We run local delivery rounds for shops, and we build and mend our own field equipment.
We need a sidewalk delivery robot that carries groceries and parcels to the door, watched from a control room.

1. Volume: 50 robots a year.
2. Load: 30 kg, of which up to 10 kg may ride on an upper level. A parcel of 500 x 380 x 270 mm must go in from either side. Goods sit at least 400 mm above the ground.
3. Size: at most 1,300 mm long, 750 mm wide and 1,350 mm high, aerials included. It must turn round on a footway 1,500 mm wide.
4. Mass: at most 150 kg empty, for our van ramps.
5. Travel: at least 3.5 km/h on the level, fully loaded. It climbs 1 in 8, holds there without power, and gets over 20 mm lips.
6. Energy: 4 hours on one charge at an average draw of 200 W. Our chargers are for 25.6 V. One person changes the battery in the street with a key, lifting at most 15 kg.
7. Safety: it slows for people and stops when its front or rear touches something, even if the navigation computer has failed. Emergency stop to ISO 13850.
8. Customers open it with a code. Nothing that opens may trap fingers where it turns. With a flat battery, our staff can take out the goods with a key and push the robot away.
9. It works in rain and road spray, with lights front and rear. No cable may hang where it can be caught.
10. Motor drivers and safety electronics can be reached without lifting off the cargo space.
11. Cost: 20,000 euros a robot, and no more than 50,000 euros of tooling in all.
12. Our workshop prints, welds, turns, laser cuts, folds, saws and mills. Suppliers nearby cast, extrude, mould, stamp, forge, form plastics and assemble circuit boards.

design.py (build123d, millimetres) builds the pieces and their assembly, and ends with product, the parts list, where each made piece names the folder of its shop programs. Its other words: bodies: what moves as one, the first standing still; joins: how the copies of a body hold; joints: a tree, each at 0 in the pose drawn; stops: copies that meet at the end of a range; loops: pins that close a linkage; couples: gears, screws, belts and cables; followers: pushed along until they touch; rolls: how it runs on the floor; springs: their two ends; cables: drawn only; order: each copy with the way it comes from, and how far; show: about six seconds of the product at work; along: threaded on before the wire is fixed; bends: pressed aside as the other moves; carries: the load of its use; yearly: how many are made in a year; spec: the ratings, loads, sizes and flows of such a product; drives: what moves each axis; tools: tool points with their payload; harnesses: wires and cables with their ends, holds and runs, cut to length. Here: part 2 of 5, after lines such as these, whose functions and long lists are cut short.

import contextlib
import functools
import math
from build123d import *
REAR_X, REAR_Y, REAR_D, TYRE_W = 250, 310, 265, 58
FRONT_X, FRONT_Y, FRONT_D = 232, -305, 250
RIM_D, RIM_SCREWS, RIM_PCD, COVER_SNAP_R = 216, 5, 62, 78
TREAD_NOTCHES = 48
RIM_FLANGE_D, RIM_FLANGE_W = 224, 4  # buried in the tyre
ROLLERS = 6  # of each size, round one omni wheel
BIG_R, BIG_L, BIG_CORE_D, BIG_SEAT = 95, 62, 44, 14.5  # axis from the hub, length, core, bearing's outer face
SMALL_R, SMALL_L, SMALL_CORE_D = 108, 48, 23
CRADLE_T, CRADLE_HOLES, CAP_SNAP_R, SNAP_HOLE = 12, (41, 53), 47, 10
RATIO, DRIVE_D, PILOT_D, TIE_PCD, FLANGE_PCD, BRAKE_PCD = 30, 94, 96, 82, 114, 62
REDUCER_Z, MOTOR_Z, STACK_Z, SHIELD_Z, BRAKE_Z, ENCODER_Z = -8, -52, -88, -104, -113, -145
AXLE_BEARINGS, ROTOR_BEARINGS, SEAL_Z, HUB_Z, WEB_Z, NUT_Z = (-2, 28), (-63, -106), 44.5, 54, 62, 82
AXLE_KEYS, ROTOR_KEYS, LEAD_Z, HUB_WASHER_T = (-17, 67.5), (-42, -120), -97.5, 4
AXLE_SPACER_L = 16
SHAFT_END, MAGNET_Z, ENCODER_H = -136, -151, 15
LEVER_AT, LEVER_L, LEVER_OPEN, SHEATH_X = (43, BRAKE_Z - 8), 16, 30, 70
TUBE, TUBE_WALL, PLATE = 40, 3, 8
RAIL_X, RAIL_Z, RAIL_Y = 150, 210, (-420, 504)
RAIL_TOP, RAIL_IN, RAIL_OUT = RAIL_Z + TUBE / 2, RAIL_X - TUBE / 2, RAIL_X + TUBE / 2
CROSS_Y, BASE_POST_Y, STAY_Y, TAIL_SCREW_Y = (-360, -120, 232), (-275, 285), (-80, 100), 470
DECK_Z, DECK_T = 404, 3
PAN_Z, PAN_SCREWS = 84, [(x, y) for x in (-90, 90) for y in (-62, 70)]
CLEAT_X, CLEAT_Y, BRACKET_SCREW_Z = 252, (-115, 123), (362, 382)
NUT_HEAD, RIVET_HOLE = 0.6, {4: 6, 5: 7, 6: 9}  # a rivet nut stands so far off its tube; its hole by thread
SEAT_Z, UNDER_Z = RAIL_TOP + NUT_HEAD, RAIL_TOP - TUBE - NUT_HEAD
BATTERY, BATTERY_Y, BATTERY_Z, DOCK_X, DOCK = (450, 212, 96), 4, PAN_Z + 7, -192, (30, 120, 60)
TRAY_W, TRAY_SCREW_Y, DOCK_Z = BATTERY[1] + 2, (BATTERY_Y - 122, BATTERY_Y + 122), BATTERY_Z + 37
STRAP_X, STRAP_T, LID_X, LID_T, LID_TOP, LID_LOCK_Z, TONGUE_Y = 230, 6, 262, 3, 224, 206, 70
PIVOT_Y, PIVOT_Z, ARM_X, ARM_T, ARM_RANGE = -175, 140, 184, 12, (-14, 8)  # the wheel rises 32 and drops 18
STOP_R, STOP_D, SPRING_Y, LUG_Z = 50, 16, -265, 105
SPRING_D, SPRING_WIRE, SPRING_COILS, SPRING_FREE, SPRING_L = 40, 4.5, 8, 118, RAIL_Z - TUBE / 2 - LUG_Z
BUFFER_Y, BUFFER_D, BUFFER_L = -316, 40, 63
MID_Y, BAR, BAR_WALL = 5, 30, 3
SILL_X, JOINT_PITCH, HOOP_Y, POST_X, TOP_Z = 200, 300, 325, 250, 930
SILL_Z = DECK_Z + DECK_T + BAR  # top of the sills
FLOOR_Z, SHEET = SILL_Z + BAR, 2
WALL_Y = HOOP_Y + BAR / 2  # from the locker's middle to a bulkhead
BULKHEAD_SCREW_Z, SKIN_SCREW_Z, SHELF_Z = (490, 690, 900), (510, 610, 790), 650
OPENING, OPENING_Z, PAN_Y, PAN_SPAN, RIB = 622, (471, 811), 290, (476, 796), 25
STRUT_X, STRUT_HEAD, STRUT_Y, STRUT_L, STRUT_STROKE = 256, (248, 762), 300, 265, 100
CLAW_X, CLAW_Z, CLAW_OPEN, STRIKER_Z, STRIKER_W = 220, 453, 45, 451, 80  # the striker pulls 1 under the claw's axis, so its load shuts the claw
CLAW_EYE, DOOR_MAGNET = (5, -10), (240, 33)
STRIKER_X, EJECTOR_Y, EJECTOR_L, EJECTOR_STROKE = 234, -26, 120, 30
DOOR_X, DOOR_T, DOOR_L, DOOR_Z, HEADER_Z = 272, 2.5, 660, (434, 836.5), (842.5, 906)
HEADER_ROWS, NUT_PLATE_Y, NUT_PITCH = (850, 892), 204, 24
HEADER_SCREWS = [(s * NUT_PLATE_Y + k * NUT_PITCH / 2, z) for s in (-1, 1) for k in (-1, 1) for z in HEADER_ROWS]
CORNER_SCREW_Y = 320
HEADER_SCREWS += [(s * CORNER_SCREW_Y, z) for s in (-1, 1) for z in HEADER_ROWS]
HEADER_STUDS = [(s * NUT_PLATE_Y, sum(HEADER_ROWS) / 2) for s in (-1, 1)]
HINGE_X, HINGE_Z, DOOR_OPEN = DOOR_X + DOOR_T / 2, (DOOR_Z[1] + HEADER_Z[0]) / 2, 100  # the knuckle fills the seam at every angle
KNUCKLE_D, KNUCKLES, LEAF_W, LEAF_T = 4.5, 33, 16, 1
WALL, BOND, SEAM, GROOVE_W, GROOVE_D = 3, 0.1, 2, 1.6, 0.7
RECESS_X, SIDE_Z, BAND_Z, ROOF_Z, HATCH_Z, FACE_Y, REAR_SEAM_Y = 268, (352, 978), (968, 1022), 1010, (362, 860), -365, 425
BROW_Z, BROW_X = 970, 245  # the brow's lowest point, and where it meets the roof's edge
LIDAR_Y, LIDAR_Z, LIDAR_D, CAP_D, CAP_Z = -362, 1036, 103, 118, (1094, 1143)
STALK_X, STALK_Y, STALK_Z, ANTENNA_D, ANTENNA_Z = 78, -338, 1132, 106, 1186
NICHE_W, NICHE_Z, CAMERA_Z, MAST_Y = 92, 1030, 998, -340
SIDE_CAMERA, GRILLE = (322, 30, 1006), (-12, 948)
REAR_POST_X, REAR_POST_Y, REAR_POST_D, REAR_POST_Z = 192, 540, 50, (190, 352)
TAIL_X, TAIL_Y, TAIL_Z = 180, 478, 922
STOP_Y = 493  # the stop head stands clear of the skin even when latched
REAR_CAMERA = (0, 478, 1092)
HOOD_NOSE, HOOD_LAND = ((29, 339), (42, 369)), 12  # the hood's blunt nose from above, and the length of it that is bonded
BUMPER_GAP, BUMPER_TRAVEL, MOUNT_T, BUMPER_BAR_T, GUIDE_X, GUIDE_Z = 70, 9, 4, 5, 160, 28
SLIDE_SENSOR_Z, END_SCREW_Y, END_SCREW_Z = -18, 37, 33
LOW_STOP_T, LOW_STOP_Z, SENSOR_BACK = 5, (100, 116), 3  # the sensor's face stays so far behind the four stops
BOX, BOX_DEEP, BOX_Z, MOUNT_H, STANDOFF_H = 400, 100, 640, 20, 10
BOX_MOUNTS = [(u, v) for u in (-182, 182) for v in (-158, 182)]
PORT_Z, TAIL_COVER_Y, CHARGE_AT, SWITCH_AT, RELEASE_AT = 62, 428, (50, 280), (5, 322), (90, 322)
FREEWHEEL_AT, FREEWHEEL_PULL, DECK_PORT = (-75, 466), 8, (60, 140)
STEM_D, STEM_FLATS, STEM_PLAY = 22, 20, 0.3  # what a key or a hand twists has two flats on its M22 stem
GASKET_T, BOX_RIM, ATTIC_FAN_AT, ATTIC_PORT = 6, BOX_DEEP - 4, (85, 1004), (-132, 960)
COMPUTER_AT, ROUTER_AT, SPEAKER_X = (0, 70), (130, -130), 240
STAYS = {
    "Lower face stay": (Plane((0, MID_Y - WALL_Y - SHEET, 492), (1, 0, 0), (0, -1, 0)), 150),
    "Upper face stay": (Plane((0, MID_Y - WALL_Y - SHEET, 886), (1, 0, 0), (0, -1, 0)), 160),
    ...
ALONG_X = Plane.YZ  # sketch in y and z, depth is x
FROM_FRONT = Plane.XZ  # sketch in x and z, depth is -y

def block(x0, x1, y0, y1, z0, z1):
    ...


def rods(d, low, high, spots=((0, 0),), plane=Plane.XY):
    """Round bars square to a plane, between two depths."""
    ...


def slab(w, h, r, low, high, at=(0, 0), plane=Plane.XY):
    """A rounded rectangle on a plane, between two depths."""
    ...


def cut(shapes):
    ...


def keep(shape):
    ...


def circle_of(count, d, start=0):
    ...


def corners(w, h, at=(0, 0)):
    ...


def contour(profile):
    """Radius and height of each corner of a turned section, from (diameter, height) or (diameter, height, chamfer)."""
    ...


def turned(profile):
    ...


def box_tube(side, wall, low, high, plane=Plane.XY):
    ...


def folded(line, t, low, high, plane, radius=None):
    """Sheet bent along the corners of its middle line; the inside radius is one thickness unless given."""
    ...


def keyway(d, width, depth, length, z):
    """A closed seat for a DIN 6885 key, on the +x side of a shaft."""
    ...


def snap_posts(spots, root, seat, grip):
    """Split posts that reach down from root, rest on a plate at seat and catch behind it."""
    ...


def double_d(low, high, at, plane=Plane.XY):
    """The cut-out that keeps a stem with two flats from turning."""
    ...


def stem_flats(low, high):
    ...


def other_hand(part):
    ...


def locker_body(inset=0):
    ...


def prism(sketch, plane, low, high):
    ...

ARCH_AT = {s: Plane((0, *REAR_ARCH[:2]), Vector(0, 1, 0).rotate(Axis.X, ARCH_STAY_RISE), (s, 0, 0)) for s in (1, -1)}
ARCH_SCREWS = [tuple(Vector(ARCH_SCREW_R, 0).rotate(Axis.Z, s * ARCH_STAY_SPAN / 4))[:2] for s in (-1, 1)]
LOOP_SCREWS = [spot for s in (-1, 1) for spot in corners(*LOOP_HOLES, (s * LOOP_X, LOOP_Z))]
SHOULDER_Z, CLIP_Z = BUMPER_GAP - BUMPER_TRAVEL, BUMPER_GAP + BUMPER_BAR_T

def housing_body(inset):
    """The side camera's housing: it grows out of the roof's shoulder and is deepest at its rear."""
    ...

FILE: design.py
@functools.cache
def make_left_camera_housing():
    x, y, z = SIDE_CAMERA
    with BuildPart() as housing:
        add(housing_body(0))
        add(rods(38, x - 8, x + 4, [(y, z)], ALONG_X)[0] & block(0, 400, y - 30, y + 30, z + 2, z + 30))  # visor
        cut(housing_body(2.5) - slab(44, 30, 3, x - 10, x, (y, z), ALONG_X) - block(200, 400, y - 42, y - 39.5, 900, 1100))  # a wall keeps rain from the air slot off the camera
        cut(rods(20.6, x - 12, x + 5, [(y, z)], ALONG_X) + rods(2.3, x - 10, x - 3.5, corners(34, 0, (y, z)), ALONG_X))
        cut(rods(29, x - 2, x + 5, [(y, z)], ALONG_X))
        cut(slab(9, 46, 4, 100, 140, (281, 1012), FROM_FRONT))  # air slot in the front
        cut(locker_body(-BOND))
        cut(block(200, 272, -200, 200, 900, ROOF_Z))  # drains over the band
    return housing.part


def make_right_camera_housing():
    return other_hand(make_left_camera_housing())


def make_rear_camera_hood():
    _, y, z = REAR_CAMERA
    with BuildPart() as hood:
        for inset, mode in ((0, Mode.ADD), (2.5, Mode.SUBTRACT)):
            with BuildPart(mode=mode) as body:
                with BuildSketch(ALONG_X):
                    Polygon((y - 170, z - 60), (y - 4 * inset, z - 60), (y - 4 * inset, z + 24 - inset), (y - 70, z + 24 - inset), (y - 170, z - 4 - inset), align=None)
                extrude(amount=40 - inset, both=True)
                fillet(body.edges().filter_by(Axis.X).sort_by_distance((0, y - 70, z + 24))[0], 120)
                fillet([e for e in body.edges() if abs(e.center().X) > 30 and e.center().Z > z], 16 - inset)
                if inset:
                    split(bisect_by=FROM_FRONT.offset(-HOOD_NOSE[0][1] - HOOD_LAND), keep=Keep.BOTTOM)
        with BuildSketch(Plane.XY.offset(z)) as plan:  # the nose ends 1.8 thick on the roof
            half = [*HOOD_NOSE, (HOOD_NOSE[1][0], y + 1)]
            Polygon(*half, *[(-u, v) for u, v in half[::-1]], align=None)
            fillet(plan.vertices().group_by(Axis.Y)[0], 10)
        extrude(amount=70, both=True, mode=Mode.INTERSECT)
        cut(rods(20.6, -y - 1, 12 - y, [(0, z)], FROM_FRONT) + rods(2.3, 3.5 - y, 10 - y, corners(34, 0, (0, z)), FROM_FRONT))
        cut(locker_body(-BOND))
    return hood.part


def make_camera():
    """The lens looks along +z; the flange's front is z = 0."""
    with BuildPart() as camera:
        add(slab(41, 22, 3, -3.5, 0))
        add(slab(22, 22, 2, -16, 0))
        add(turned([(0, 0), (20, 0), (20, 10), (14, 10), (10, 12), (0, 13)]))
        cut(rods(3.2, -4, 0, corners(34, 0)))
    return camera.part


MAST_SCREWS = corners(120, 0, (0, 915))
CAP_SCREWS = corners(0, 34, (STALK_X, STALK_Y))
NICHE_SCREWS = corners(70, 0, (0, 1008))


def make_lidar_bracket():
    with BuildPart() as bracket:
        add(folded([(MAST_Y + 1.5, 903), (MAST_Y + 1.5, LIDAR_Z - 6.5), (LIDAR_Y - 24, LIDAR_Z - 6.5)], 3, -70, 70, ALONG_X))
        cut(rods(5.5, 330, 345, MAST_SCREWS, FROM_FRONT) + rods(3.9, 330, 345, NICHE_SCREWS, FROM_FRONT))
        cut(rods(3, 330, 345, corners(44, 0, (0, 950)), FROM_FRONT) + rods(30, 330, 345, [(0, CAMERA_Z)], FROM_FRONT))
        cut(rods(4.5, 1020, 1040, corners(120, 0, (0, LIDAR_Y))) + rods(14, 1020, 1040, [(0, LIDAR_Y)]))
    return bracket.part


def make_lidar_seat():  # one M6 screw and two 4 mm pins at 89
    with BuildPart() as seat:
        with BuildSketch(Plane.XY.offset(LIDAR_Z - 5)) as plan:
            Polygon((-68, LIDAR_Y - 24), (92, LIDAR_Y - 24), (92, STALK_Y + 28), (-68, STALK_Y + 28), align=None)
            fillet(plan.vertices(), 8)
        extrude(amount=5)
        cut(rods(4, 1020, 1040, corners(120, 0, (0, LIDAR_Y)) + CAP_SCREWS) + rods(3.98, 1020, 1040, corners(89, 0, (0, LIDAR_Y))) + rods(6.6, 1020, 1040, [(0, LIDAR_Y)]))
    return seat.part


def make_lidar():
    with BuildPart() as lidar:
        add(turned([(0, 0), (LIDAR_D, 0, 1), (LIDAR_D, 19), (0, 19)]))
        cut(rods(6, 0, 9) + rods(4.1, 0, 6, corners(89, 0)))
    return lidar.part


def make_lidar_seal():  # squeezed by an eighth between roof and lidar
    with BuildPart() as seal:
        add(Pos(0, LIDAR_Y, LIDAR_Z) * turned([(LIDAR_D - 0.45, 0), (LIDAR_D + 3, 0), (LIDAR_D + 3, 57), (LIDAR_D - 2.7, 57), (LIDAR_D - 2.7, 19), (LIDAR_D - 0.45, 19)]))
        keep(locker_body())
        cut(locker_body(2 * WALL))
    return seal.part


def make_leg_seal():
    with BuildPart() as seal:
        with BuildSketch(Plane.XY.offset(LIDAR_Z)), Locations((STALK_X, STALK_Y)):
            SlotOverall(56, 22, rotation=90)
            SlotOverall(51.4, 17.4, rotation=90, mode=Mode.SUBTRACT)
        extrude(amount=70)
        keep(locker_body())
        cut(locker_body(2 * WALL))
    return seal.part


def make_lidar_window():
    return turned([(0, 19), (LIDAR_D - 2, 19), (LIDAR_D - 2, 57), (LIDAR_D, 57), (LIDAR_D, 72, 3), (0, 72)])


def make_lidar_cap():
    with BuildPart() as cap:
        add(Pos(0, LIDAR_Y) * turned([(0, CAP_Z[0]), (CAP_D, CAP_Z[0]), (CAP_D - 2, CAP_Z[1] - 9), (CAP_D - 12, CAP_Z[1] - 4), (40, CAP_Z[1]), (0, CAP_Z[1])]))
        cut(rods(14, CAP_Z[0], CAP_Z[1], [(x, LIDAR_Y + y) for x, y in circle_of(16, CAP_D + 10)]))  # flutes
        add(slab(76, 58, 20, CAP_Z[0], STALK_Z, (STALK_X + 4, STALK_Y)))
        cut(rods(LIDAR_D + 3, CAP_Z[0], CAP_Z[1] - 9, [(0, LIDAR_Y)]))
        with BuildSketch(Plane.XY.offset(LIDAR_Z)), Locations((STALK_X, STALK_Y)):  # its leg
            SlotOverall(52, 18, rotation=90)
        extrude(amount=CAP_Z[0] - LIDAR_Z)
        cut(slab(22, 38, 8, CAP_Z[0], STALK_Z - 4, (STALK_X + 24, STALK_Y)))
        cut(rods(4.5, LIDAR_Z, STALK_Z, CAP_SCREWS) + rods(12, LIDAR_Z + 8, STALK_Z, [(STALK_X, STALK_Y)]))
        cut(rods(8.5, LIDAR_Z + 45, CAP_Z[1], CAP_SCREWS) + rods(17, STALK_Z - 26, STALK_Z, [(STALK_X, STALK_Y)]))
        cut(slab(14, 30, 4, STALK_X - 4, STALK_X + 12, (STALK_Y, LIDAR_Z + 18), ALONG_X))  # the aerial lead leaves under the roof
    return cap.part


STALK = [(10, -24), (16, -24, 1.5), (16, -3.5), (13, -3.5), (13, 0), (26, 0), (26, 20), (22, 28), (14, 34), (14, 39), (22, 45), (22, 54, 0.5), (12.1, 54), (12.1, 43.5), (10, 43.5)]
SET_SCREW_Z = 49.5


def make_antenna_stalk():
    with BuildPart() as stalk:
        add(turned(STALK))
        cut(rods(4, -12, 0, [(0, SET_SCREW_Z)], FROM_FRONT))
    return stalk.part


def make_antenna():
    return turned([(0, -10), (12, -10, 0.5), (12, 0), (60, 0), (ANTENNA_D, 4, 2), (ANTENNA_D, 26, 5), (50, 31), (0, 32)])


def niche_walls(back):
    with BuildPart() as walls:
        add(slab(NICHE_W + 4, 124, 26, back, 480, (0, NICHE_Z - 60), FROM_FRONT))
        cut(slab(NICHE_W - 2, 118, 23, 397, 480, (0, NICHE_Z - 60), FROM_FRONT) & block(-60, 60, -500, 0, BROW_Z, 1100))
        keep(block(-60, 60, -500, 0, BROW_Z - 3, 1100))
    return walls.part


def make_camera_niche():
    with BuildPart() as niche:
        add(niche_walls(394))
        keep(locker_body(2 * WALL))
        add(rods(11, -MAST_Y, 395, NICHE_SCREWS, FROM_FRONT))
        cut(rods(2.8, -MAST_Y, 12 - MAST_Y, NICHE_SCREWS, FROM_FRONT))
        cut(rods(3.4, 390, 400, corners(38, 0, (0, CAMERA_Z)), FROM_FRONT) + rods(20, 390, 400, [(0, CAMERA_Z)], FROM_FRONT))
    return niche.part


def make_front_camera():
    with BuildPart() as camera:
        add(slab(56, 48, 7, 0, 42))
        add(turned([(0, 42), (36, 42), (36, 56, 1), (28, 56), (26, 53), (14, 55), (0, 56)]))
        cut(rods(3, 0, 7, corners(38, 0)))
    return camera.part


def make_rear_post():
    return make_ring(REAR_POST_D - 4, REAR_POST_D, REAR_POST_Z[1] - REAR_POST_Z[0])


@functools.cache
def make_left_post_cap():
    """A blister on the hatch, over the top of a rear post."""
    with BuildPart() as cap:
        for inset, mode in ((0, Mode.ADD), (3, Mode.SUBTRACT)):
            with BuildPart(mode=mode) as dome:
                add(slab(76 - 2 * inset, 140 - 2 * inset, 36 - inset, REAR_POST_Z[1] + 1 + inset, 446 - inset, (REAR_POST_X, REAR_POST_Y - 34)))
                fillet(dome.edges().group_by(Axis.Z)[-1], 32 - inset)
                fillet(dome.edges().group_by(Axis.Z)[0], 9 - inset)
        cut(locker_body(-BOND))
    return cap.part


def make_right_post_cap():
    return other_hand(make_left_post_cap())


# ---------------------------------------------------------------- base frame

def make_rail():
    with BuildPart() as rail:
        add(box_tube(TUBE, TUBE_WALL, -RAIL_Y[1], -RAIL_Y[0], FROM_FRONT))
        cut(rods(RIVET_HOLE[6], 10, 21, [(0, y) for y in (*STAY_Y, TAIL_SCREW_Y)]) + rods(RIVET_HOLE[6], -21, -10, [(0, y) for y in (*TRAY_SCREW_Y, BUFFER_Y)]))
        cut(rods(6, -21, -10, [(0, RAIL_Y[0] + 15), (0, RAIL_Y[1] - 15)]))  # drains
    return rail.part


def make_cross_tube():
    with BuildPart() as tube:
        add(box_tube(TUBE, TUBE_WALL, -RAIL_IN, RAIL_IN, ALONG_X))
        cut(rods(RIVET_HOLE[6], 10, 21, corners(160, 0)) + rods(6, -21, -10))
    return tube.part


def make_base_post():
    with BuildPart() as post:
        add(box_tube(TUBE, TUBE_WALL, 0, DECK_Z - PLATE - RAIL_TOP))
        cut(rods(RIVET_HOLE[6], 10, 21, [(0, z - RAIL_TOP) for z in BRACKET_SCREW_Z], FROM_FRONT) + rods(6, -21, -10, [(0, 10)], FROM_FRONT))
    return post.part


def make_top_flat():  # locker joint: M8 on 600 x 400
    with BuildPart() as flat:
        add(slab(92, 2 * JOINT_PITCH + 36, 6, 0, PLATE, (170, 0)))
        cut(rods(8, 0, PLATE, [(SILL_X, k * JOINT_PITCH) for k in (-1, 0, 1)]))
    return flat.part


def make_drive_plate():
    with BuildPart() as plate:
        add(slab(130, 150, 12, -PLATE, 0, (0, 13)))
        cut(block(0, 70, -13, 13, -PLATE, 0))  # passes the leads and the release lever
        cut(rods(PILOT_D + 0.4, -PLATE, 0) + rods(8, -PLATE, 0, circle_of(4, FLANGE_PCD, 45)))
    return plate.part


def make_hanger():
    """In the side view, about the arm's pivot."""
    with BuildPart() as plate:
        with BuildSketch() as outline:
            Polygon((-STOP_R - 16, -14), (-10, -28), (28, -28), (28, 80), (-40, 80), (-STOP_R - 16, 12), align=None)
            fillet(outline.vertices(), 6)
        extrude(amount=PLATE)
        cut(rods(32.2, 0, PLATE) + rods(8, 0, PLATE, [(-STOP_R, 0)]))
    return plate.part


PIVOT_TUBE = [(23, 110, 0.5), (32, 110, 0.5), (32, ARM_X - 1.7, 0.5), (23, ARM_X - 1.7, 0.5)]


def make_pivot_tube():
    return turned(PIVOT_TUBE)


def make_bumper_mount():
    with BuildPart() as plate:
        add(slab(2 * RAIL_OUT + 12, 110, 6, 0, MOUNT_T, (0, 24), FROM_FRONT))
        cut(rods(5.5, 0, MOUNT_T, LOOP_SCREWS, FROM_FRONT) + rods(18, 0, MOUNT_T, [(0, 8), (0, 58)], FROM_FRONT) + rods(9, 0, MOUNT_T, corners(2 * GUIDE_X, 0, (0, GUIDE_Z)), FROM_FRONT))
        cut(rods(12.5, 0, MOUNT_T, [(0, SLIDE_SENSOR_Z)], FROM_FRONT))
    return plate.part


def make_bumper_stop():
    """The rear left one. It braces the mount to the rail; its finger ends level with the guides' shoulders and stops the bar's lower edge."""
    y, (low, high) = RAIL_Y[1], LOW_STOP_Z
    tip = y + MOUNT_T + SHOULDER_Z
    with BuildPart() as stop:
        with BuildSketch(ALONG_X) as outline:
            Polygon((tip, low), (tip, high), (y, high), (y, RAIL_Z), (y - 52, RAIL_Z), (y - 52, RAIL_Z - 36), (y - 32, low), align=None)
            fillet([v for v in outline.vertices() if v.X < y - 1], 8)
            fillet(outline.vertices().group_by(Axis.X)[-1], 2)
        extrude(amount=LOW_STOP_T / 2, both=True)
        cut(rods(5, -LOW_STOP_T, LOW_STOP_T, ARCH_SCREWS, ARCH_AT[1]))
    return stop.part


def make_tail_plate():
    with BuildPart() as plate:
        add(slab(2 * REAR_POST_X + 58, 60, 8, -6, 0, (0, -2)))
        cut(rods(4.5, -6, 0, corners(36, 0)) + rods(10, -6, 0, corners(2 * REAR_POST_X, 0)))
    return plate.part


DOCK_SCREWS = corners(96, 36, (BATTERY_Y, DOCK_Z))


def make_battery_tray():
    """A channel across the robot, hung from the rails. Its far end carries the dock, its near end takes the lid's tongues."""
    y, z, top, end = (TRAY_W + SHEET) / 2, PAN_Z + 1.5 * SHEET, UNDER_Z - SHEET / 2, DOCK_X - DOCK[0] - SHEET / 2
    half = [(y + 24, top), (y, top), (y, z)]
    with BuildPart() as tray:
        add(folded([(BATTERY_Y - a, b) for a, b in half] + [(BATTERY_Y + a, b) for a, b in half[::-1]], SHEET, end + 8, LID_X - 3, ALONG_X))
        add(folded([(end, DOCK_Z + DOCK[2] / 2), (end, z), (LID_X + 8, z)], SHEET, 8 - y - BATTERY_Y, y - 8 - BATTERY_Y, FROM_FRONT))
        cut(rods(6.4, 80, 100, PAN_SCREWS) + rods(7, top - 2, top + 2, [(s * RAIL_X, at) for s in (-1, 1) for at in TRAY_SCREW_Y]) + rods(5.5, end - 2, end + 2, DOCK_SCREWS, ALONG_X))
        cut([slab(5, 32, 0.5, 80, 100, (LID_X + LID_T - 2.4, BATTERY_Y + s * TONGUE_Y)) for s in (-1, 1)])
    return tray.part


def make_battery_mat():
    with BuildPart() as mat:
        add(slab(BATTERY[0] - 4, BATTERY[1] - 8, 8, PAN_Z + 2 * SHEET, BATTERY_Z, (DOCK_X + BATTERY[0] / 2, BATTERY_Y)))
        cut(slab(BATTERY[0] - 60, BATTERY[1] - 60, 8, 80, 100, (DOCK_X + BATTERY[0] / 2, BATTERY_Y)))  # the pack slides on the rim
    return mat.part


def make_battery_strap():
    """It bridges the tray's mouth; the lid's lock turns behind its slot."""
    with BuildPart() as strap:
        add(slab(TRAY_W + 44, LID_TOP - UNDER_Z, 2, STRAP_X, STRAP_X + STRAP_T, (BATTERY_Y, (LID_TOP + UNDER_Z) / 2), ALONG_X))
        cut(slab(18, 6.5, 3, STRAP_X, STRAP_X + STRAP_T, (BATTERY_Y, LID_LOCK_Z), ALONG_X))
    return strap.part


def make_battery_lid():
    floor = PAN_Z + 2 * SHEET
    with BuildPart() as lid:
        add(slab(TRAY_W, LID_TOP - floor, 4, LID_X, LID_X + LID_T, (BATTERY_Y, (LID_TOP + floor) / 2), ALONG_X))
        add([slab(30, 12, 2, LID_X, LID_X + LID_T, (BATTERY_Y + s * TONGUE_Y, floor), ALONG_X) for s in (-1, 1)])
        cut(double_d(LID_X, LID_X + LID_T, (BATTERY_Y, LID_LOCK_Z), ALONG_X))
    return lid.part


def make_lid_pad():
    return slab(180, 24, 4, -6, 0)  # squeezed to 4, it keeps the pack in its dock


def make_lid_lock():
    with BuildPart() as lock:
        add(turned([(16.2, -16), (22, -16), (22, 0), (28, 0), (28, 4, 1.5), (19.2, 4), (19.2, 1), (16.2, 1)]))
        cut(stem_flats(-16, 0))
    return lock.part


def make_lid_lock_plug():
    behind = STRAP_X - LID_X - LID_T
    with BuildPart() as plug:
        add(turned([(0, behind - 6), (6, behind - 6, 1), (6, -16), (16, -16), (16, 1), (19, 1), (19, 4, 0.5), (0, 4)]))
        add(rods(3, -7.5, 7.5, [(0, behind - 1.5)], ALONG_X))
        cut(block(-4, 4, -1, 1, -8, 4))
    return plug.part


def make_belly_pan():
    with BuildPart() as pan:
        add(slab(2 * CLEAT_X + 14, CLEAT_Y[1] - CLEAT_Y[0] + 20, 6, 0, SHEET, (0, BATTERY_Y)))
        cut(rods(5.5, 0, SHEET, PAN_SCREWS + [(s * CLEAT_X, y) for s in (-1, 1) for y in CLEAT_Y]))
    return pan.part


def make_tail_cover():
    x, y, z = 200, TAIL_COVER_Y, SEAT_Z + SHEET / 2
    with BuildPart() as cover:
        add(folded([(-x, y - 72), (-x, y), (x, y), (x, y - 72)], SHEET, z + 8, DECK_Z - 3, Plane.XY))
        add(folded([(RAIL_Y[1], z), (y, z), (y, z + 40)], SHEET, 10 - x, x - 10, ALONG_X))
        cut(rods(7, 220, 240, corners(2 * RAIL_X, 0, (0, TAIL_SCREW_Y))) + rods(STEM_D + STEM_PLAY, -y - 2, 2 - y, [CHARGE_AT], FROM_FRONT))
        cut([double_d(-y - 2, 2 - y, at, FROM_FRONT) for at in (SWITCH_AT, RELEASE_AT)] + [double_d(220, 240, FREEWHEEL_AT)])
    return cover.part


# ---------------------------------------------------------------- drive unit

AXLE_HOUSING = [(60.05, -8, 0.5), (PILOT_D, -8, 0.8), (PILOT_D, 0), (134, 0, 0.5), (134, 10, 1), (64, 10, 4), (64, 52, 1), (46.99, 52, 0.8), (46.99, 28), (41, 28), (41, 12), (46.99, 12), (46.99, -4.5, 0.5), (60.05, -4.5)]
AXLE = [(0, -28), (19.96, -28, 1), (19.96, -3.3), (19, -3.3), (19, -2), (20, -2), (20, 42), (27, 42), (27, 43.5), (30, 43.5, 0.8), (30, HUB_Z, 0.5), (19.96, HUB_Z), (19.96, 81, 0.8),
        (9.4, 81), (9.4, 84.2), (12, 84.2), (12, 101, 1.3), (0, 101)]
AXLE_SPACER = [(d, s * z, *c) for s in (-1, 1) for d, z, *c in [(20.2, AXLE_SPACER_L / 2, 0.5), (27, AXLE_SPACER_L / 2, 0.5), (27, 5), (40, 5, 0.5)][::-s]]
MOTOR_HOUSING = [(70.05, SHIELD_Z, 0.5), (DRIVE_D, SHIELD_Z, 0.5), (DRIVE_D, MOTOR_Z, 0.5), (59.95, MOTOR_Z), (59.95, -49, 0.5), (22, -49), (22, -55), (27.99, -55), (27.99, -63, 0.5), (68, -63), (68, -70), (70.05, -70)]
END_SHIELD = [(22, BRAKE_Z), (DRIVE_D, BRAKE_Z, 0.5), (DRIVE_D, SHIELD_Z, 0.5), (70, SHIELD_Z), (70, -102, 0.5), (36, -102), (36, -98, 0.5), (27.99, -98, 0.5), (27.99, -106.2), (22, -106.2)]
ROTOR_SHAFT = [(0, SHAFT_END + 5), (6.1, SHAFT_END + 5), (6.1, SHAFT_END), (9.97, SHAFT_END, 0.5), (9.97, -108), (12, -108, 0.5), (12, -98), (16, -98), (16, -90), (39.96, -90, 0.5), (39.96, -68), (44, -68), (44, -65, 0.5), (16, -65), (16, -63),
               (12, -63), (12, -53, 0.5), (9.97, -53), (9.97, -34, 0.5), (0, -34)]
MAGNET_HOLDER = [(0, MAGNET_Z + 3), (6.1, MAGNET_Z + 3), (6.1, MAGNET_Z), (9.8, MAGNET_Z, 0.3), (9.8, SHAFT_END), (6.05, SHAFT_END), (6.05, SHAFT_END + 4.5, 0.3), (0, SHAFT_END + 4.5)]


def make_axle_housing():
    with BuildPart() as housing:
        add(turned(AXLE_HOUSING))
        cut(rods(9, 0, 10, circle_of(4, FLANGE_PCD, 45)) + rods(5, -8, 10, circle_of(4, TIE_PCD, 45)))
    return housing.part


def make_axle():
    with BuildPart() as axle:
        add(turned(AXLE))
        cut([keyway(20, 5.98, 3.5, 20, z) for z in AXLE_KEYS])
    return axle.part


def make_axle_spacer():
    return turned(AXLE_SPACER)


def make_motor_housing():
    with BuildPart() as housing:
        add(turned(MOTOR_HOUSING))
        cut(rods(5.5, SHIELD_Z, MOTOR_Z, circle_of(4, TIE_PCD, 45)))
        cut(block(30, 50, -11, 11, SHIELD_Z, LEAD_Z + 4.5))  # the stator's lead bush lies here
    return housing.part


def make_end_shield():
    with BuildPart() as shield:
        add(turned(END_SHIELD))
        cut(rods(5.5, BRAKE_Z, SHIELD_Z, circle_of(4, TIE_PCD, 45)) + rods(4, BRAKE_Z, -101, circle_of(3, BRAKE_PCD, 60)))
        cut(rods(9, BRAKE_Z, BRAKE_Z + 5.5, circle_of(4, TIE_PCD, 45)))
    return shield.part


def make_rotor_shaft():
    with BuildPart() as shaft:
        add(turned(ROTOR_SHAFT))
        cut([keyway(10, 2.98, 1.8, 10, z) for z in ROTOR_KEYS])
    return shaft.part


def make_magnet_holder():
    """Aluminium: it keeps the encoder's magnet 12 clear of the steel shaft, and outside the brake."""
    return turned(MAGNET_HOLDER)


def make_stator():
    with BuildPart() as stator:
        add(Pos(0, 0, STACK_Z) * turned([(51, 0), (53.6, 0), (53.6, -5, 1.5), (66, -5, 1.5), (66, 0), (70, 0), (70, 18), (66, 18), (66, 23, 1.5), (53.6, 23, 1.5), (53.6, 18), (51, 18)]))
        with Locations((0, 0, STACK_Z + 9)), PolarLocations(25.5, 18):
            Box(2.4, 1.2, 18, mode=Mode.SUBTRACT)
        add([block(27, 32, -10, 10, LEAD_Z - 1, STACK_Z - 4), block(31, 37, -10, 10, LEAD_Z - 2, LEAD_Z + 2), block(35.5, 50, -10.9, 10.9, SHIELD_Z + 0.1, LEAD_Z + 4.4)])  # Hall board, leads, bush
    return stator.part


def make_rotor():
    with BuildPart() as rotor:
        add(turned([(40, STACK_Z - 2), (49.8, STACK_Z - 2), (49.8, STACK_Z + 20), (40, STACK_Z + 20)]))
        with Locations((0, 0, STACK_Z + 9)), PolarLocations(24.9, 20):
            Box(5.4, 0.5, 22, mode=Mode.SUBTRACT)
    return rotor.part


def make_reducer_case():
    with BuildPart() as case:
        add(turned([(41, -5), (60, -5, 0.5), (60, REDUCER_Z), (DRIVE_D, REDUCER_Z, 1), (DRIVE_D, MOTOR_Z, 1), (60, MOTOR_Z), (60, -48.8), (19, -48.8), (19, -35), (69, -35), (69, -17), (41, -17)]))
        cut(rods(5.5, MOTOR_Z, REDUCER_Z, circle_of(4, TIE_PCD, 45)))
    return case.part


def make_reducer_carrier():
    with BuildPart() as carrier:
        add(turned([(20, -5.5, 0.5), (40, -5.5), (40, -17.5), (68, -17.5), (68, -30), (20, -30)]))
        cut(block(0, 12.8, -3.01, 3.01, -31, 0))
    return carrier.part


def make_reducer_sun():
    with BuildPart() as sun:
        add(turned([(10, -30.5), (26, -30.5), (26, -34.5), (18, -34.5), (18, -48.5), (10, -48.5, 0.5)]))
        cut(block(0, 6.4, -1.51, 1.51, -50, -30))
    return sun.part


def make_brake():
    with BuildPart() as brake:
        add(Pos(0, 0, BRAKE_Z) * turned([(54, 0), (76, 0), (76, -32, 1), (19, -32), (19, -5.7), (54, -5.7)]))
        add([block(36, LEVER_AT[0] + 5, y, y + 3.8, LEVER_AT[1] - 5, LEVER_AT[1] + 5) for y in (-7, 3.2)])  # cheeks of the lever
        add([block(36, SHEATH_X, -7, 7, ENCODER_Z, ENCODER_Z + 3), block(SHEATH_X - 4, SHEATH_X, -7, 7, ENCODER_Z, ENCODER_Z + 15)])  # stop of the sheath
        cut(rods(4.1, -7, 7, [LEVER_AT], FROM_FRONT) + rods(2.5, SHEATH_X - 4, SHEATH_X, [(0, LEVER_AT[1] - LEVER_L)], ALONG_X))
        cut(rods(4.3, ENCODER_Z, BRAKE_Z, circle_of(3, BRAKE_PCD, 60)) + rods(3, ENCODER_Z, ENCODER_Z + 7, corners(0, 32)))
    return brake.part


def make_release_lever():
    x, z = LEVER_AT
    with BuildPart() as lever:
        add([slab(8, LEVER_L + 8, 3.9, -3, 3, (x, z - LEVER_L / 2), FROM_FRONT), *rods(4, -7, 7, [LEVER_AT], FROM_FRONT)])
        cut(rods(2, x - 5, x + 5, [(0, z - LEVER_L)], ALONG_X))
    return lever.part


def make_brake_disc():
    with BuildPart() as disc:
        add(Pos(0, 0, BRAKE_Z) * turned([(10, -0.1), (52, -0.1), (52, -5.6), (18, -5.6), (18, -14), (10, -14)]))
        cut(block(0, 6.4, -1.51, 1.51, ENCODER_Z, BRAKE_Z))
    return disc.part


def make_encoder():
    face = MAGNET_Z - 1 - ENCODER_Z
    with BuildPart() as encoder:
        add(Pos(0, 0, ENCODER_Z) * turned([(0, face), (14, face), (14, 0), (42, 0), (42, -ENCODER_H, 1), (0, -ENCODER_H)]))
        cut(rods(3.4, ENCODER_Z - ENCODER_H, ENCODER_Z, corners(0, 32)))
    return encoder.part


def make_shaft_seal():
    return turned([(46, 7), (47, 6.3), (47, 0.7), (46, 0), (42.5, 0), (42.2, 5), (34.2, 5), (35, 0.4), (33.2, 0.4), (30, 2), (32.8, 5), (30, 6.3), (30, 6.7), (33, 7)])


# ---------------------------------------------------------------- rear wheel

WHEEL_HUB = [(20, HUB_Z, 0.6), (80, HUB_Z, 0.5), (80, WEB_Z, 0.5), (39.9, WEB_Z), (39.9, NUT_Z, 1), (20, NUT_Z, 0.3)]
RIM_Z = (46, 98)
RIM = [(40, WEB_Z, 0.5), (RIM_D - 10, WEB_Z, 2), (RIM_D - 10, RIM_Z[0], 0.5), (RIM_FLANGE_D, RIM_Z[0], 1), (RIM_FLANGE_D, RIM_Z[0] + RIM_FLANGE_W), (RIM_D, RIM_Z[0] + 2.5 * RIM_FLANGE_W),
       (RIM_D, RIM_Z[1] - 2.5 * RIM_FLANGE_W), (RIM_FLANGE_D, RIM_Z[1] - RIM_FLANGE_W), (RIM_FLANGE_D, RIM_Z[1], 1), (RIM_D - 10, RIM_Z[1], 0.5), (RIM_D - 10, WEB_Z + 6, 2), (40, WEB_Z + 6)]
TYRE_Z = REAR_X - RAIL_OUT - PLATE


def make_wheel_hub():  # keyway to DIN 6885
    with BuildPart() as hub:
        add(turned(WHEEL_HUB))
        cut(block(0, 12.8, -3, 3, HUB_Z, NUT_Z))
        cut(rods(6, HUB_Z, WEB_Z, circle_of(RIM_SCREWS, RIM_PCD)))
    return hub.part


def make_hub_washer():
    return make_ring(12.5, 34, HUB_WASHER_T)


def make_rim():
    with BuildPart() as rim:
        add(turned(RIM))
        cut(rods(6.6, WEB_Z, WEB_Z + 6, circle_of(RIM_SCREWS, RIM_PCD)) + rods(SNAP_HOLE, WEB_Z, WEB_Z + 6, circle_of(3, 2 * COVER_SNAP_R)))
    return rim.part


def make_tyre():
    """Vulcanised onto the blasted and primed rim, round both of its flanges."""
    w = TYRE_W / 2
    with BuildPart() as tyre:
        with BuildSketch(Plane.XZ) as section:
            with BuildLine():
                ThreePointArc((REAR_D / 2 - 5, -w), (REAR_D / 2, 0), (REAR_D / 2 - 5, w))
                Polyline((REAR_D / 2 - 5, w), (RIM_D / 2, w), (RIM_D / 2, -w), (REAR_D / 2 - 5, -w))
            make_face()
            fillet(section.vertices().group_by(Axis.X)[-1], 9)
            Polygon(*[(r, z - TYRE_Z) for r, z in contour(RIM)], align=None, mode=Mode.SUBTRACT)
        revolve(axis=Axis.Z)
        with Locations((0, 0, -w), (0, 0, w)), PolarLocations(REAR_D / 2, TREAD_NOTCHES, 180 / TREAD_NOTCHES):
            Box(18, 4, 26, mode=Mode.SUBTRACT)
    return tyre.part


def make_wheel_cover():
    with BuildPart() as cover:
        add(turned([(0, 103), (110, 102), (204, 100.5), (204, 98.3), (211, 98.3), (211, 104, 1.5), (202, 104), (200, 103), (110, 104.5), (0, 105.5)]))
        add(snap_posts(circle_of(3, 2 * COVER_SNAP_R), 102.5, WEB_Z + 6, 6))
        cut(rods(6, 100, 110, [(48, 14)]))
    return cover.part


# ---------------------------------------------------------------- front arm and omni wheel

PIVOT_SHAFT = [(0, 104), (19.9, 104, 1), (19.9, 107), (19, 107), (19, 108.3), (19.9, 108.3), (19.9, ARM_X + ARM_T + 3, 1), (0, ARM_X + ARM_T + 3)]
STUB_AXLE = [(0, -47.5), (15.9, -47.5, 3), (15.9, -36), (26, -36), (26, -27, 1), (20, -27), (20, -24), (15, -24), (15, 20), (14.3, 20), (14.3, 21.3), (15, 21.3), (15, 24, 0.8), (0, 24)]
SPRING_SEAT = [(16, 0), (30, 0), (30, 12, 3), (16, 12)]
STOP_SLEEVE = [(8.4, 0), (STOP_D, 0, 0.5), (STOP_D, 15, 0.5), (8.4, 15)]
OMNI_HUB = [(34.99, -24, 0.5), (48, -24, 1), (48, -14), (124, -14, 0.5), (124, -6, 0.5), (67.6, -6), (67.6, -1, 0.5), (46, -1), (46, 20, 1), (34.99, 20, 0.5), (34.99, 9), (30, 9), (30, -13), (34.99, -13)]
BIG_CORE = [(d, s * z, *c) for s in (-1, 1) for d, z, *c in [(18, BIG_SEAT - 7), (21.99, BIG_SEAT - 7), (21.99, BIG_SEAT, 0.3), (32, BIG_SEAT), (40, 26), (BIG_CORE_D - 0.1, 26, 0.5)][::-s]]

SMALL_CORE = [(d, s * z, *c) for s in (-1, 1) for d, z, *c in [(15, SMALL_L / 2 - 6), (18.99, SMALL_L / 2 - 6), (18.99, SMALL_L / 2, 0.3), (SMALL_CORE_D - 0.1, SMALL_L / 2, 0.5)][::-s]]
# A spacer's ends bear on the inner rings alone; its belly keeps it on the core's axis until the pin is in
BIG_SPACER = [(d, s * z, *c) for s in (-1, 1) for d, z, *c in [(8.2, BIG_SEAT - 7, 0.5), (12, BIG_SEAT - 7), (17, BIG_SEAT - 10)][::-s]]
SMALL_SPACER = [(d, s * z, *c) for s in (-1, 1) for d, z, *c in [(6.2, SMALL_L / 2 - 6, 0.5), (9.5, SMALL_L / 2 - 6), (14, SMALL_L / 2 - 9)][::-s]]


def make_front_arm():
    """In the side view, about its pivot. The slot's ends are the stops."""
    axle = (FRONT_Y - PIVOT_Y, FRONT_D / 2 - PIVOT_Z)
    play = math.degrees(0.5 / STOP_R)
    with BuildPart() as arm:
        with BuildSketch() as outline:
            Polygon((22, -22), (22, 22), (-66, 28), (axle[0] - 22, 4), (axle[0] - 22, -50), (-66, -50), align=None)
            fillet(outline.vertices(), 16)
            SlotArc(Edge.make_circle(STOP_R, start_angle=180 - ARM_RANGE[1] + play, end_angle=180 - ARM_RANGE[0] - play), STOP_D + 1, mode=Mode.SUBTRACT)
        extrude(amount=ARM_T)
        cut(rods(20, 0, ARM_T) + rods(16, 0, ARM_T, [axle]))
    return arm.part


def make_pivot_shaft():
    return turned(PIVOT_SHAFT)


def make_stub_axle():
    return turned(STUB_AXLE)


def make_spring_lug():  # it carries the spring and meets the bump stop
    with BuildPart() as lug:
        with BuildSketch() as outline:
            nose = BUFFER_Y - SPRING_Y - BUFFER_D / 2
            Polygon((RAIL_X - 22, nose), (RAIL_X + 16, nose), (ARM_X, nose + 18), (ARM_X, SPRING_D / 2 + 2), (RAIL_X - 22, SPRING_D / 2 + 2), align=None)
            fillet(outline.vertices().group_by(Axis.X)[0], 14)
        extrude(amount=PLATE / 2, both=True)
    return lug.part


def make_bump_stop():  # met when the wheel has risen 12 past the laden ride height
    return turned([(0, 12), (6, 12, 0.7), (6, 0), (BUFFER_D, 0), (BUFFER_D, 16 - BUFFER_L), (BUFFER_D - 10, -BUFFER_L, 2), (0, -BUFFER_L)])


def make_spring_seat():
    return turned(SPRING_SEAT)


def make_arm_spring():
    return make_ring(SPRING_D - 2 * SPRING_WIRE, SPRING_D, SPRING_L)


def make_stop_sleeve():
    return turned(STOP_SLEEVE)


def make_omni_hub():
    with BuildPart() as hub:
        add(turned(OMNI_HUB))
        cut([hole for r in CRADLE_HOLES for hole in rods(5, -14, -6, circle_of(ROLLERS, 2 * r))] + rods(SNAP_HOLE, -14, -6, circle_of(3, 2 * CAP_SNAP_R, 30)))
    return hub.part


def roller_place(angle, radius):
    """z runs along the roller's pin, the way the angle grows."""
    return Rot(0, 0, angle) * Pos(radius, 0) * Rot(-90, 0, 0)


def make_cradle():
    """It carries one small roller between its lugs, and the pin ends of the two large ones beside it."""
    lug, half, arm = SMALL_L / 2 + 1, 180 / ROLLERS, (80.4, 90.2)
    cheek = [tuple(Vector(BIG_R + r, -BIG_SEAT - 1).rotate(Axis.Z, half))[:2] for r in (8, -10)]
    side = [(arm[1], lug), (SMALL_R + 5.5, lug), (SMALL_R + 5.5, lug + 4), (SMALL_R + 4, lug + 6), (SMALL_R - 4, lug + 6), *cheek, (arm[0], 26), (arm[0], 6.2), (68, 6.2), (58, 9), (34, 9)]
    with BuildPart() as cradle:
        with BuildSketch() as outline:
            Polygon(*side, *[(x, -y) for x, y in side[::-1]], align=None)
            for (x, y), r in ((side[0], 2), (side[-4], 5)):
                fillet([outline.vertices().sort_by_distance((x, s * y, 0))[0] for s in (-1, 1)], r)
        extrude(amount=CRADLE_T / 2, both=True)
        cut(rods(5.3, -7, 7, [(r, 0) for r in CRADLE_HOLES]) + rods(5.98, -40, 40, [(SMALL_R, 0)], FROM_FRONT))
        cut([roller_place(s * half, BIG_R) * turned([(0, -22.5), (8.1, -20.1), (8.1, 20.1), (0, 22.5)]) for s in (-1, 1)])
    return cradle.part


def tread(axis, long, bore, grooves):
    """A barrel whose outline is the wheel's circle."""
    end = math.sqrt((FRONT_D / 2) ** 2 - (long / 2) ** 2) - axis
    with BuildPart() as roller:
        with BuildSketch(Plane.XZ):
            with BuildLine():
                ThreePointArc((end, -long / 2), (FRONT_D / 2 - axis, 0), (end, long / 2))
                Polyline((end, long / 2), (bore / 2, long / 2), (bore / 2, -long / 2), (end, -long / 2))
            make_face()
            with Locations([(math.sqrt((FRONT_D / 2) ** 2 - z * z) - axis, z) for z in range(5 - 5 * grooves, 5 * grooves, 10)]):
                SlotOverall(6, 3, mode=Mode.SUBTRACT)
        revolve(axis=Axis.Z)
    return roller.part


def make_large_tread():
    return tread(BIG_R, BIG_L, BIG_CORE_D, 6)


def make_small_tread():
    return tread(SMALL_R, SMALL_L - 1, SMALL_CORE_D, 4)


def make_large_core():
    return turned(BIG_CORE)


def make_small_core():
    return turned(SMALL_CORE)


def make_large_spacer():
    return turned(BIG_SPACER)


def make_small_spacer():
    return turned(SMALL_SPACER)


def make_hub_cap():
    with BuildPart() as cap:
        for inset, mode in ((0, Mode.ADD), (2.5, Mode.SUBTRACT)):
            for z, r in ((20, 79), (27 - inset / 2, 78), (36 - inset, 66)):
                with BuildSketch(Plane.XY.offset(z)) as lobes:
                    RegularPolygon(r - inset, ROLLERS)
                    fillet(lobes.vertices(), 26 - inset)
            loft(ruled=True, mode=mode)
        with BuildSketch(Plane.XY.offset(36)) as badge:
            RegularPolygon(26, ROLLERS)
            fillet(badge.vertices(), 8)
        extrude(amount=1.5)
        add(snap_posts(circle_of(3, 2 * CAP_SNAP_R, 30), 34.5, -CRADLE_T / 2, 8))
    return cap.part


# ---------------------------------------------------------------- locker frame and liner, about the locker's middle

BEARER_X, FLOOR_SCREW_Y, CEILING_SCREW_Y, SHELF_SCREW_Y = 145, 250, 270, 291
JOINT_SCREWS = [(s * SILL_X, k * JOINT_PITCH) for s in (-1, 1) for k in (-1, 0, 1)]
LOCK_SCREW_Y = (20, 78)
CEILING_PORT = (190, 0)


def make_deck():
    """Its turned-up sides shut the claws off from the street."""
    x, z = 260.5, DECK_T / 2
    with BuildPart() as deck:
        add(slab(500, 826, 30, 0, DECK_T, (0, 70)))
        add(folded([(-x, 41), (-x, z), (x, z), (x, 41)], DECK_T, BAR / 2 + 1 - HOOP_Y, HOOP_Y - BAR / 2 - 1, FROM_FRONT))
        cut(slab(350, 84, 30, 0, DECK_T, (0, 410)))
        cut(rods(9, 0, DECK_T, JOINT_SCREWS) + rods(18, 0, DECK_T, [DECK_PORT]))
    return deck.part


def make_sill():
    with BuildPart() as sill:
        add(box_tube(BAR, BAR_WALL, -WALL_Y, WALL_Y, FROM_FRONT))
        bolts = [(0, k * JOINT_PITCH) for k in (-1, 0, 1)]
        cut(rods(9, -20, 0, bolts) + rods(15, 0, 20, bolts))  # the heads bear on the lower wall
        cut(rods(RIVET_HOLE[4], 0, 20, [(0, y) for y in LOCK_SCREW_Y]))
    return sill.part


def make_hoop_bar():
    with BuildPart() as bar:
        add(box_tube(BAR, BAR_WALL, BAR / 2 - POST_X, POST_X - BAR / 2, ALONG_X))
        cut(rods(RIVET_HOLE[5], 0, 20, [(x, 0) for x, _ in MAST_SCREWS], FROM_FRONT))
    return bar.part


@functools.cache
def make_strut_post():
    """Solid bar. Its bulkhead lies at +y, the side surround at +x."""
    face = BAR / 2
    with BuildPart() as post:
        add(block(-face, face, -face, face, 0, TOP_Z - SILL_Z))
        cut(rods(4, face - 9, face, [(0, z - SILL_Z) for z in SKIN_SCREW_Z], ALONG_X) + rods(5, -face, 10 - face, [(0, z - SILL_Z) for z in BULKHEAD_SCREW_Z], FROM_FRONT))
        cut(rods(4, face - 9, face, [(CORNER_SCREW_Y - HOOP_Y, z - SILL_Z) for z in HEADER_ROWS], ALONG_X))
        cut(rods(4, face - 10, face, [(STRUT_X - POST_X, STRUT_FOOT[1] - SILL_Z)], FROM_FRONT))
    return post.part


def make_plain_post():
    return other_hand(make_strut_post())


def long_bar(spots):
    with BuildPart() as bar:
        add(box_tube(BAR, BAR_WALL, BAR / 2 - HOOP_Y, HOOP_Y - BAR / 2, FROM_FRONT))
        cut(rods(RIVET_HOLE[5], 0, 20, [(0, y) for y in spots]))
    return bar.part


def make_cant_rail():
    return long_bar((-CEILING_SCREW_Y, CEILING_SCREW_Y))


def make_floor_bearer():
    with BuildPart() as bearer:
        add(long_bar((-FLOOR_SCREW_Y, FLOOR_SCREW_Y)))
        cord = [(0, CLAW_Z + CLAW_EYE[1] - SILL_Z - BAR / 2 + NUT_HEAD)]
        cut(rods(5.5, -20, 0, cord, ALONG_X) + rods(2.5, 0, 20, cord, ALONG_X))  # the outer wall stops the sheath of the door release
        cut(rods(16.5, -20, 20, [(EJECTOR_Y, 0)], ALONG_X))
    return bearer.part


def make_cargo_floor():
    with BuildPart() as floor:
        add(slab(2 * POST_X + BAR - 2, 2 * HOOP_Y - BAR - 2, 4, 0, 3))
        cut(rods(5.5, 0, 3, corners(2 * BEARER_X, 2 * FLOOR_SCREW_Y)))
    return floor.part


def bulkhead(stays, more, gable=()):
    with BuildPart() as wall:
        add([slab(2 * POST_X + 22, TOP_Z - SILL_Z + 26, 6, 0, SHEET, (0, (TOP_Z + SILL_Z - 26) / 2), FROM_FRONT), *gable])
        feet = [STAYS[name][0].from_local_coords((s * STAYS[name][1], 0, 0)) for name in stays for s in (-1, 1)]
        cut(rods(5.5, 0, SHEET, [(s * POST_X, z) for s in (-1, 1) for z in BULKHEAD_SCREW_Z] + [(p.X, p.Z) for p in feet], FROM_FRONT))
        cut(rods(6.4, 0, SHEET, corners(300, 0, (0, SHELF_Z - 18)), FROM_FRONT) + more)
    return wall.part


def make_front_bulkhead():
    return bulkhead(("Lower face stay", "Upper face stay"), rods(5.5, 0, SHEET, MAST_SCREWS, FROM_FRONT))


ATTIC_FAN_SCREWS = corners(105, 105)
GABLE = [(261, TOP_Z - 20), (261, 1026), (254, 1044), (234, 1059), (195, 1072), (120, 1082), (16, 1085), (16, 1066)]


def make_rear_bulkhead():
    """Seen from behind. Its gable parts the attic, so the fan draws air up behind the face, over the computer and down the tail."""
    with BuildSketch() as gable:
        Polygon(*GABLE, *[(-x, z) for x, z in GABLE[::-1]], align=None)
        fillet([v for v in gable.vertices() if v.Y > TOP_Z], 8)
    fan, port = [(-x, z) for x, z in (ATTIC_FAN_AT, ATTIC_PORT)]
    holes = {6.6: [(u, BOX_Z + v) for u, v in BOX_MOUNTS], 5.5: MAST_SCREWS, 114: [fan], 40: [port], 4.5: [(fan[0] + x, fan[1] + z) for x, z in ATTIC_FAN_SCREWS]}
    more = [hole for d, spots in holes.items() for hole in rods(d, 0, SHEET, spots, FROM_FRONT)] + [slab(40, 36, 10, 0, SHEET, (0, SILL_Z - 26), FROM_FRONT)]
    return bulkhead([name for name in STAYS if "tail" in name or "hatch" in name], more, [prism(gable.sketch, FROM_FRONT, 0, SHEET)])


COMPUTER_SCREWS, ROUTER_SCREWS = corners(216, 110, COMPUTER_AT), corners(116, 0, ROUTER_AT)
SPEAKER_SCREWS = [(s * (SPEAKER_X - 16), GRILLE[0] + y) for s in (-1, 1) for y in (-58, 58)]


def make_ceiling():
    with BuildPart() as ceiling:
        add(slab(2 * POST_X + 22, 2 * WALL_Y, 6, 0, SHEET))
        feet = [(s * half, plane.origin.Y - MID_Y) for plane, half in (STAYS["Front roof stay"], STAYS["Rear roof stay"]) for s in (-1, 1)]
        cut(rods(5.5, 0, SHEET, corners(2 * POST_X, 2 * CEILING_SCREW_Y) + feet) + rods(25, 0, SHEET, [CEILING_PORT]))
        cut(rods(5.4, 0, SHEET, [(x, y - MID_Y) for x, y in COMPUTER_SCREWS + ROUTER_SCREWS + SPEAKER_SCREWS]))
    return ceiling.part


def make_shelf_rail():
    with BuildPart() as rail:
        add(folded([(1, -28), (1, -1), (60, -1)], SHEET, -190, 190, ALONG_X))
        cut(rods(6.4, -3, 1, corners(300, 0, (0, WALL_Y - SHELF_SCREW_Y))))
        cut(rods(5.5, -3, 1, corners(300, 0, (0, -18)), FROM_FRONT))
    return rail.part


def make_shelf():
    """A tray that lifts off four screw heads, for tall loads."""
    with BuildPart() as shelf:
        add(folded([(-200, 15), (-200, 1), (200, 1), (200, 15)], SHEET, -SHELF_SCREW_Y - 12, SHELF_SCREW_Y + 12, FROM_FRONT))
        cut(rods(9.5, 0, SHEET, corners(300, 2 * SHELF_SCREW_Y)))
    return shelf.part


def liner_body(inset):
    with BuildPart() as body:
        for z in (inset, 60):
            with BuildSketch(Plane.XY.offset(z)):
                grow = z * math.tan(math.radians(5)) - inset
                RectangleRounded(444 + 2 * grow, 594 + 2 * grow, 30 + grow)
        loft(ruled=True)
        fillet(body.edges().group_by(Axis.Z)[0], 10 - inset)
    return body.part


def make_cargo_liner():
    with BuildPart() as liner:
        add(liner_body(0))
        cut(liner_body(WALL))
        keep(block(-300, 300, -400, 400, 0, 36))
        cut(rods(12, 0, WALL, corners(2 * BEARER_X, 2 * FLOOR_SCREW_Y)))  # drains, over the screw heads
    return liner.part


def make_tail_bracket():
    t, wide = 3, TAIL_X + 22
    near, far, stop, z = MID_Y + WALL_Y + SHEET + t / 2, TAIL_Y - t / 2, STOP_Y - t / 2, TAIL_Z - 26 - t / 2
    with BuildPart() as bracket:
        add(folded([(near, TAIL_Z + 6), (near, z), (far - 20, z)], t, -80, 80, ALONG_X))
        add(block(-wide, wide, far - 30, far - 8, z - t / 2, z + t / 2))
        for x, y in ((-TAIL_X, far), (0, stop), (TAIL_X, far)):
            add(folded([(far - 26, z), (y, z), (y, TAIL_Z + 20)], t, x - 22, x + 22, ALONG_X))
            cut(rods(22.3, -y - t, t - y, [(x, TAIL_Z)], FROM_FRONT))  # panel holes to IEC 60947-5-1
        cut(rods(5.5, -near - t, t - near, MAST_SCREWS, FROM_FRONT))
    return bracket.part


# ---------------------------------------------------------------- doors: the left one, about the locker's middle

def make_door_skin():
    return slab(DOOR_L, DOOR_Z[1] - DOOR_Z[0], 5, 0, DOOR_T, (0, sum(DOOR_Z) / 2), ALONG_X)


def make_door_pan():
    x, y = DOOR_X - SHEET / 2, PAN_Y - SHEET / 2
    with BuildPart() as pan:
        add(folded([(x - 35, -y), (x, -y), (x, y), (x - 35, y)], SHEET, *PAN_SPAN, Plane.XY))
        add(folded([(x, 500), (x, STRIKER_Z + 1), (STRIKER_X, STRIKER_Z + 1)], SHEET, -STRIKER_W / 2, STRIKER_W / 2, FROM_FRONT))  # striker
        cut([slab(17, 9, 1, 450, 460, (250.5, 0)), *rods(6.1, 450, 460, [DOOR_MAGNET])])
        cut(rods(5.4, -300, 0, [STRUT_HEAD], FROM_FRONT) + rods(14, -300, 0, [STRUT_FOOT], FROM_FRONT))  # the strut's lower screw is driven through the flange
        cut([slab(210, 220, 30, 260, 280, (s * 130, 640), ALONG_X) for s in (-1, 1)])
    return pan.part


def make_door_rib():  # it carries a pull on a lower corner to the claw
    return box_tube(RIB, SHEET, 5 - PAN_Y, PAN_Y - 5, FROM_FRONT)


def make_door_pull():  # on the keypad's side
    with BuildPart() as pull:
        add(slab(120, 40, 12, 0, 24))
        fillet(pull.edges().group_by(Axis.Z)[-1], 8)
        cut(slab(96, 17, 5, -10, 20, (0, 11), FROM_FRONT))
    return pull.part


def make_door_edging():
    """Soft rubber round the door's three free edges, for heads under the raised door. It is stuck on the outer face and stands 2 proud of the inner one."""
    high, at = DOOR_Z[1] - DOOR_Z[0], (0, sum(DOOR_Z) / 2)
    with BuildPart() as edging:
        add(slab(DOOR_L + 8, high + 8, 9, -2, DOOR_T + 2, at, ALONG_X))
        fillet([e for e in edging.edges() if abs(e.center().X - DOOR_T / 2) > 3], 1.5)
        cut([slab(DOOR_L, high, 5, -3, DOOR_T, at, ALONG_X), slab(DOOR_L - 16, high - 16, 2, -3, DOOR_T + 3, at, ALONG_X), block(-3, 6, -400, 400, DOOR_Z[1] - 10, 900)])
    return edging.part


def make_ejector():
    """About its pin's face. The right door has no pull: once the claw drops, this stands its lower edge 35 off the surround, for the fingers."""
    return turned([(0, -EJECTOR_L - 6), (16, -EJECTOR_L - 6, 1.2), (16, -6, 1.2), (8.1, -6), (8.1, -EJECTOR_STROKE - 28), (0, -EJECTOR_STROKE - 28)])


def make_ejector_pin():
    return turned([(0, -EJECTOR_STROKE - 25), (8, -EJECTOR_STROKE - 25), (8, -3), (10, -3), (10, 0, 0.5), (0, 0)])


def hinge_half(way):
    """Seen from the front, about the pin: a leaf that points up or down, with every other knuckle."""
    pitch, back = DOOR_L / KNUCKLES, -KNUCKLE_D / 2
    with BuildSketch() as curl:
        Circle(KNUCKLE_D / 2)
        with Locations((back + LEAF_T / 2, way * 2)):
            Rectangle(LEAF_T, 4)
    with BuildPart() as half:
        add(block(back, back + LEAF_T, -DOOR_L / 2, DOOR_L / 2, *sorted((way * 2.8, way * LEAF_W))))
        add([prism(curl.sketch, FROM_FRONT, k * pitch - DOOR_L / 2 + 0.1, (k + 1) * pitch - DOOR_L / 2 - 0.1) for k in range(way < 0, KNUCKLES, 2)])
    return half.part


def make_hinge_leaf():
    with BuildPart() as leaf:
        add([hinge_half(1), *rods(2.5, 1 - DOOR_L / 2, DOOR_L / 2 - 1, plane=FROM_FRONT)])
        cut(rods(4.5, -3, 0, [(y, z - HINGE_Z) for y, z in HEADER_SCREWS], ALONG_X))
    return leaf.part


def make_hinge_flap():
    with BuildPart() as flap:
        add(hinge_half(-1))
        cut(rods(2.6, -DOOR_L / 2, DOOR_L / 2, plane=FROM_FRONT))
    return flap.part


STRUT_SLEEVE = [(4.2, 0), (12, 0, 0.5), (12, 6.8, 0.5), (7.95, 6.8), (7.95, 13.6, 0.2), (4.2, 13.6)]


def make_strut_sleeve():
    return turned(STRUT_SLEEVE)


# The strut's damped end stops the door. It passes dead centre at 14 degrees: below that it holds the door shut for the claw.
STRUT_RAISED = Vector(HINGE_X, HINGE_Z) + (Vector(STRUT_HEAD) - Vector(HINGE_X, HINGE_Z)).rotate(Axis.Z, DOOR_OPEN)
STRUT_FOOT = (STRUT_X, STRUT_RAISED.Y - math.sqrt(STRUT_L**2 - (STRUT_RAISED.X - STRUT_X) ** 2))
STRUT_SHUT = math.dist(STRUT_FOOT, STRUT_HEAD)


def make_strut_tube():
    """The strut stands rod down; its lower eye is the origin."""
    with BuildPart() as tube:
        add(Pos(0, 0, STRUT_SHUT) * turned([(0, -16), (15, -16, 1), (15, -146, 1), (6.1, -146), (6.1, -34 - STRUT_STROKE), (12.2, -34 - STRUT_STROKE), (12.2, -26), (0, -26)]))
        add(slab(14, 28, 6.9, -3, 3, (0, STRUT_SHUT - 7), FROM_FRONT))
        cut(rods(8.1, -3, 3, [(0, STRUT_SHUT)], FROM_FRONT))
    return tube.part


def make_strut_rod():
    piston = STRUT_L - STRUT_STROKE - 34
    with BuildPart() as rod:
        add(turned([(0, 14), (6, 14), (6, piston), (12, piston), (12, piston + 8), (0, piston + 8)]))
        add(slab(14, 24, 6.9, -3.02, 3.02, (0, 5), FROM_FRONT))
        cut(rods(8.1, -4, 4, plane=FROM_FRONT))
    return rod.part


def make_door_seal():
    low, high = STRIKER_Z - 5, OPENING_Z[1] + 2
    with BuildPart() as seal:
        add(slab(OPENING + 19, high - low + 19, 16, 0, 6, (0, (low + high) / 2), ALONG_X))
        cut(slab(OPENING + 1, high - low, 8, 0, 6, (0, (low + high) / 2), ALONG_X))
    return seal.part


def header(t, more, span=HEADER_Z):
    with BuildPart() as strip:
        add(slab(DOOR_L, span[1] - span[0], 5, 0, t, (0, sum(span) / 2), ALONG_X))
        cut(rods(4.5, 0, t, HEADER_SCREWS, ALONG_X) + more)
    return strip.part


def make_plain_header():
    return header(DOOR_T, [])


def make_keypad_header():
    return header(DOOR_T, rods(12.5, 0, DOOR_T, [(0, sum(HEADER_Z) / 2)], ALONG_X))


def make_header_packer():
    return header(DOOR_X - RECESS_X, rods(24, 0, 4, [(0, sum(HEADER_Z) / 2)], ALONG_X) + rods(9, 0, 4, HEADER_STUDS, ALONG_X), (HINGE_Z + LEAF_W + 1, HEADER_Z[1]))
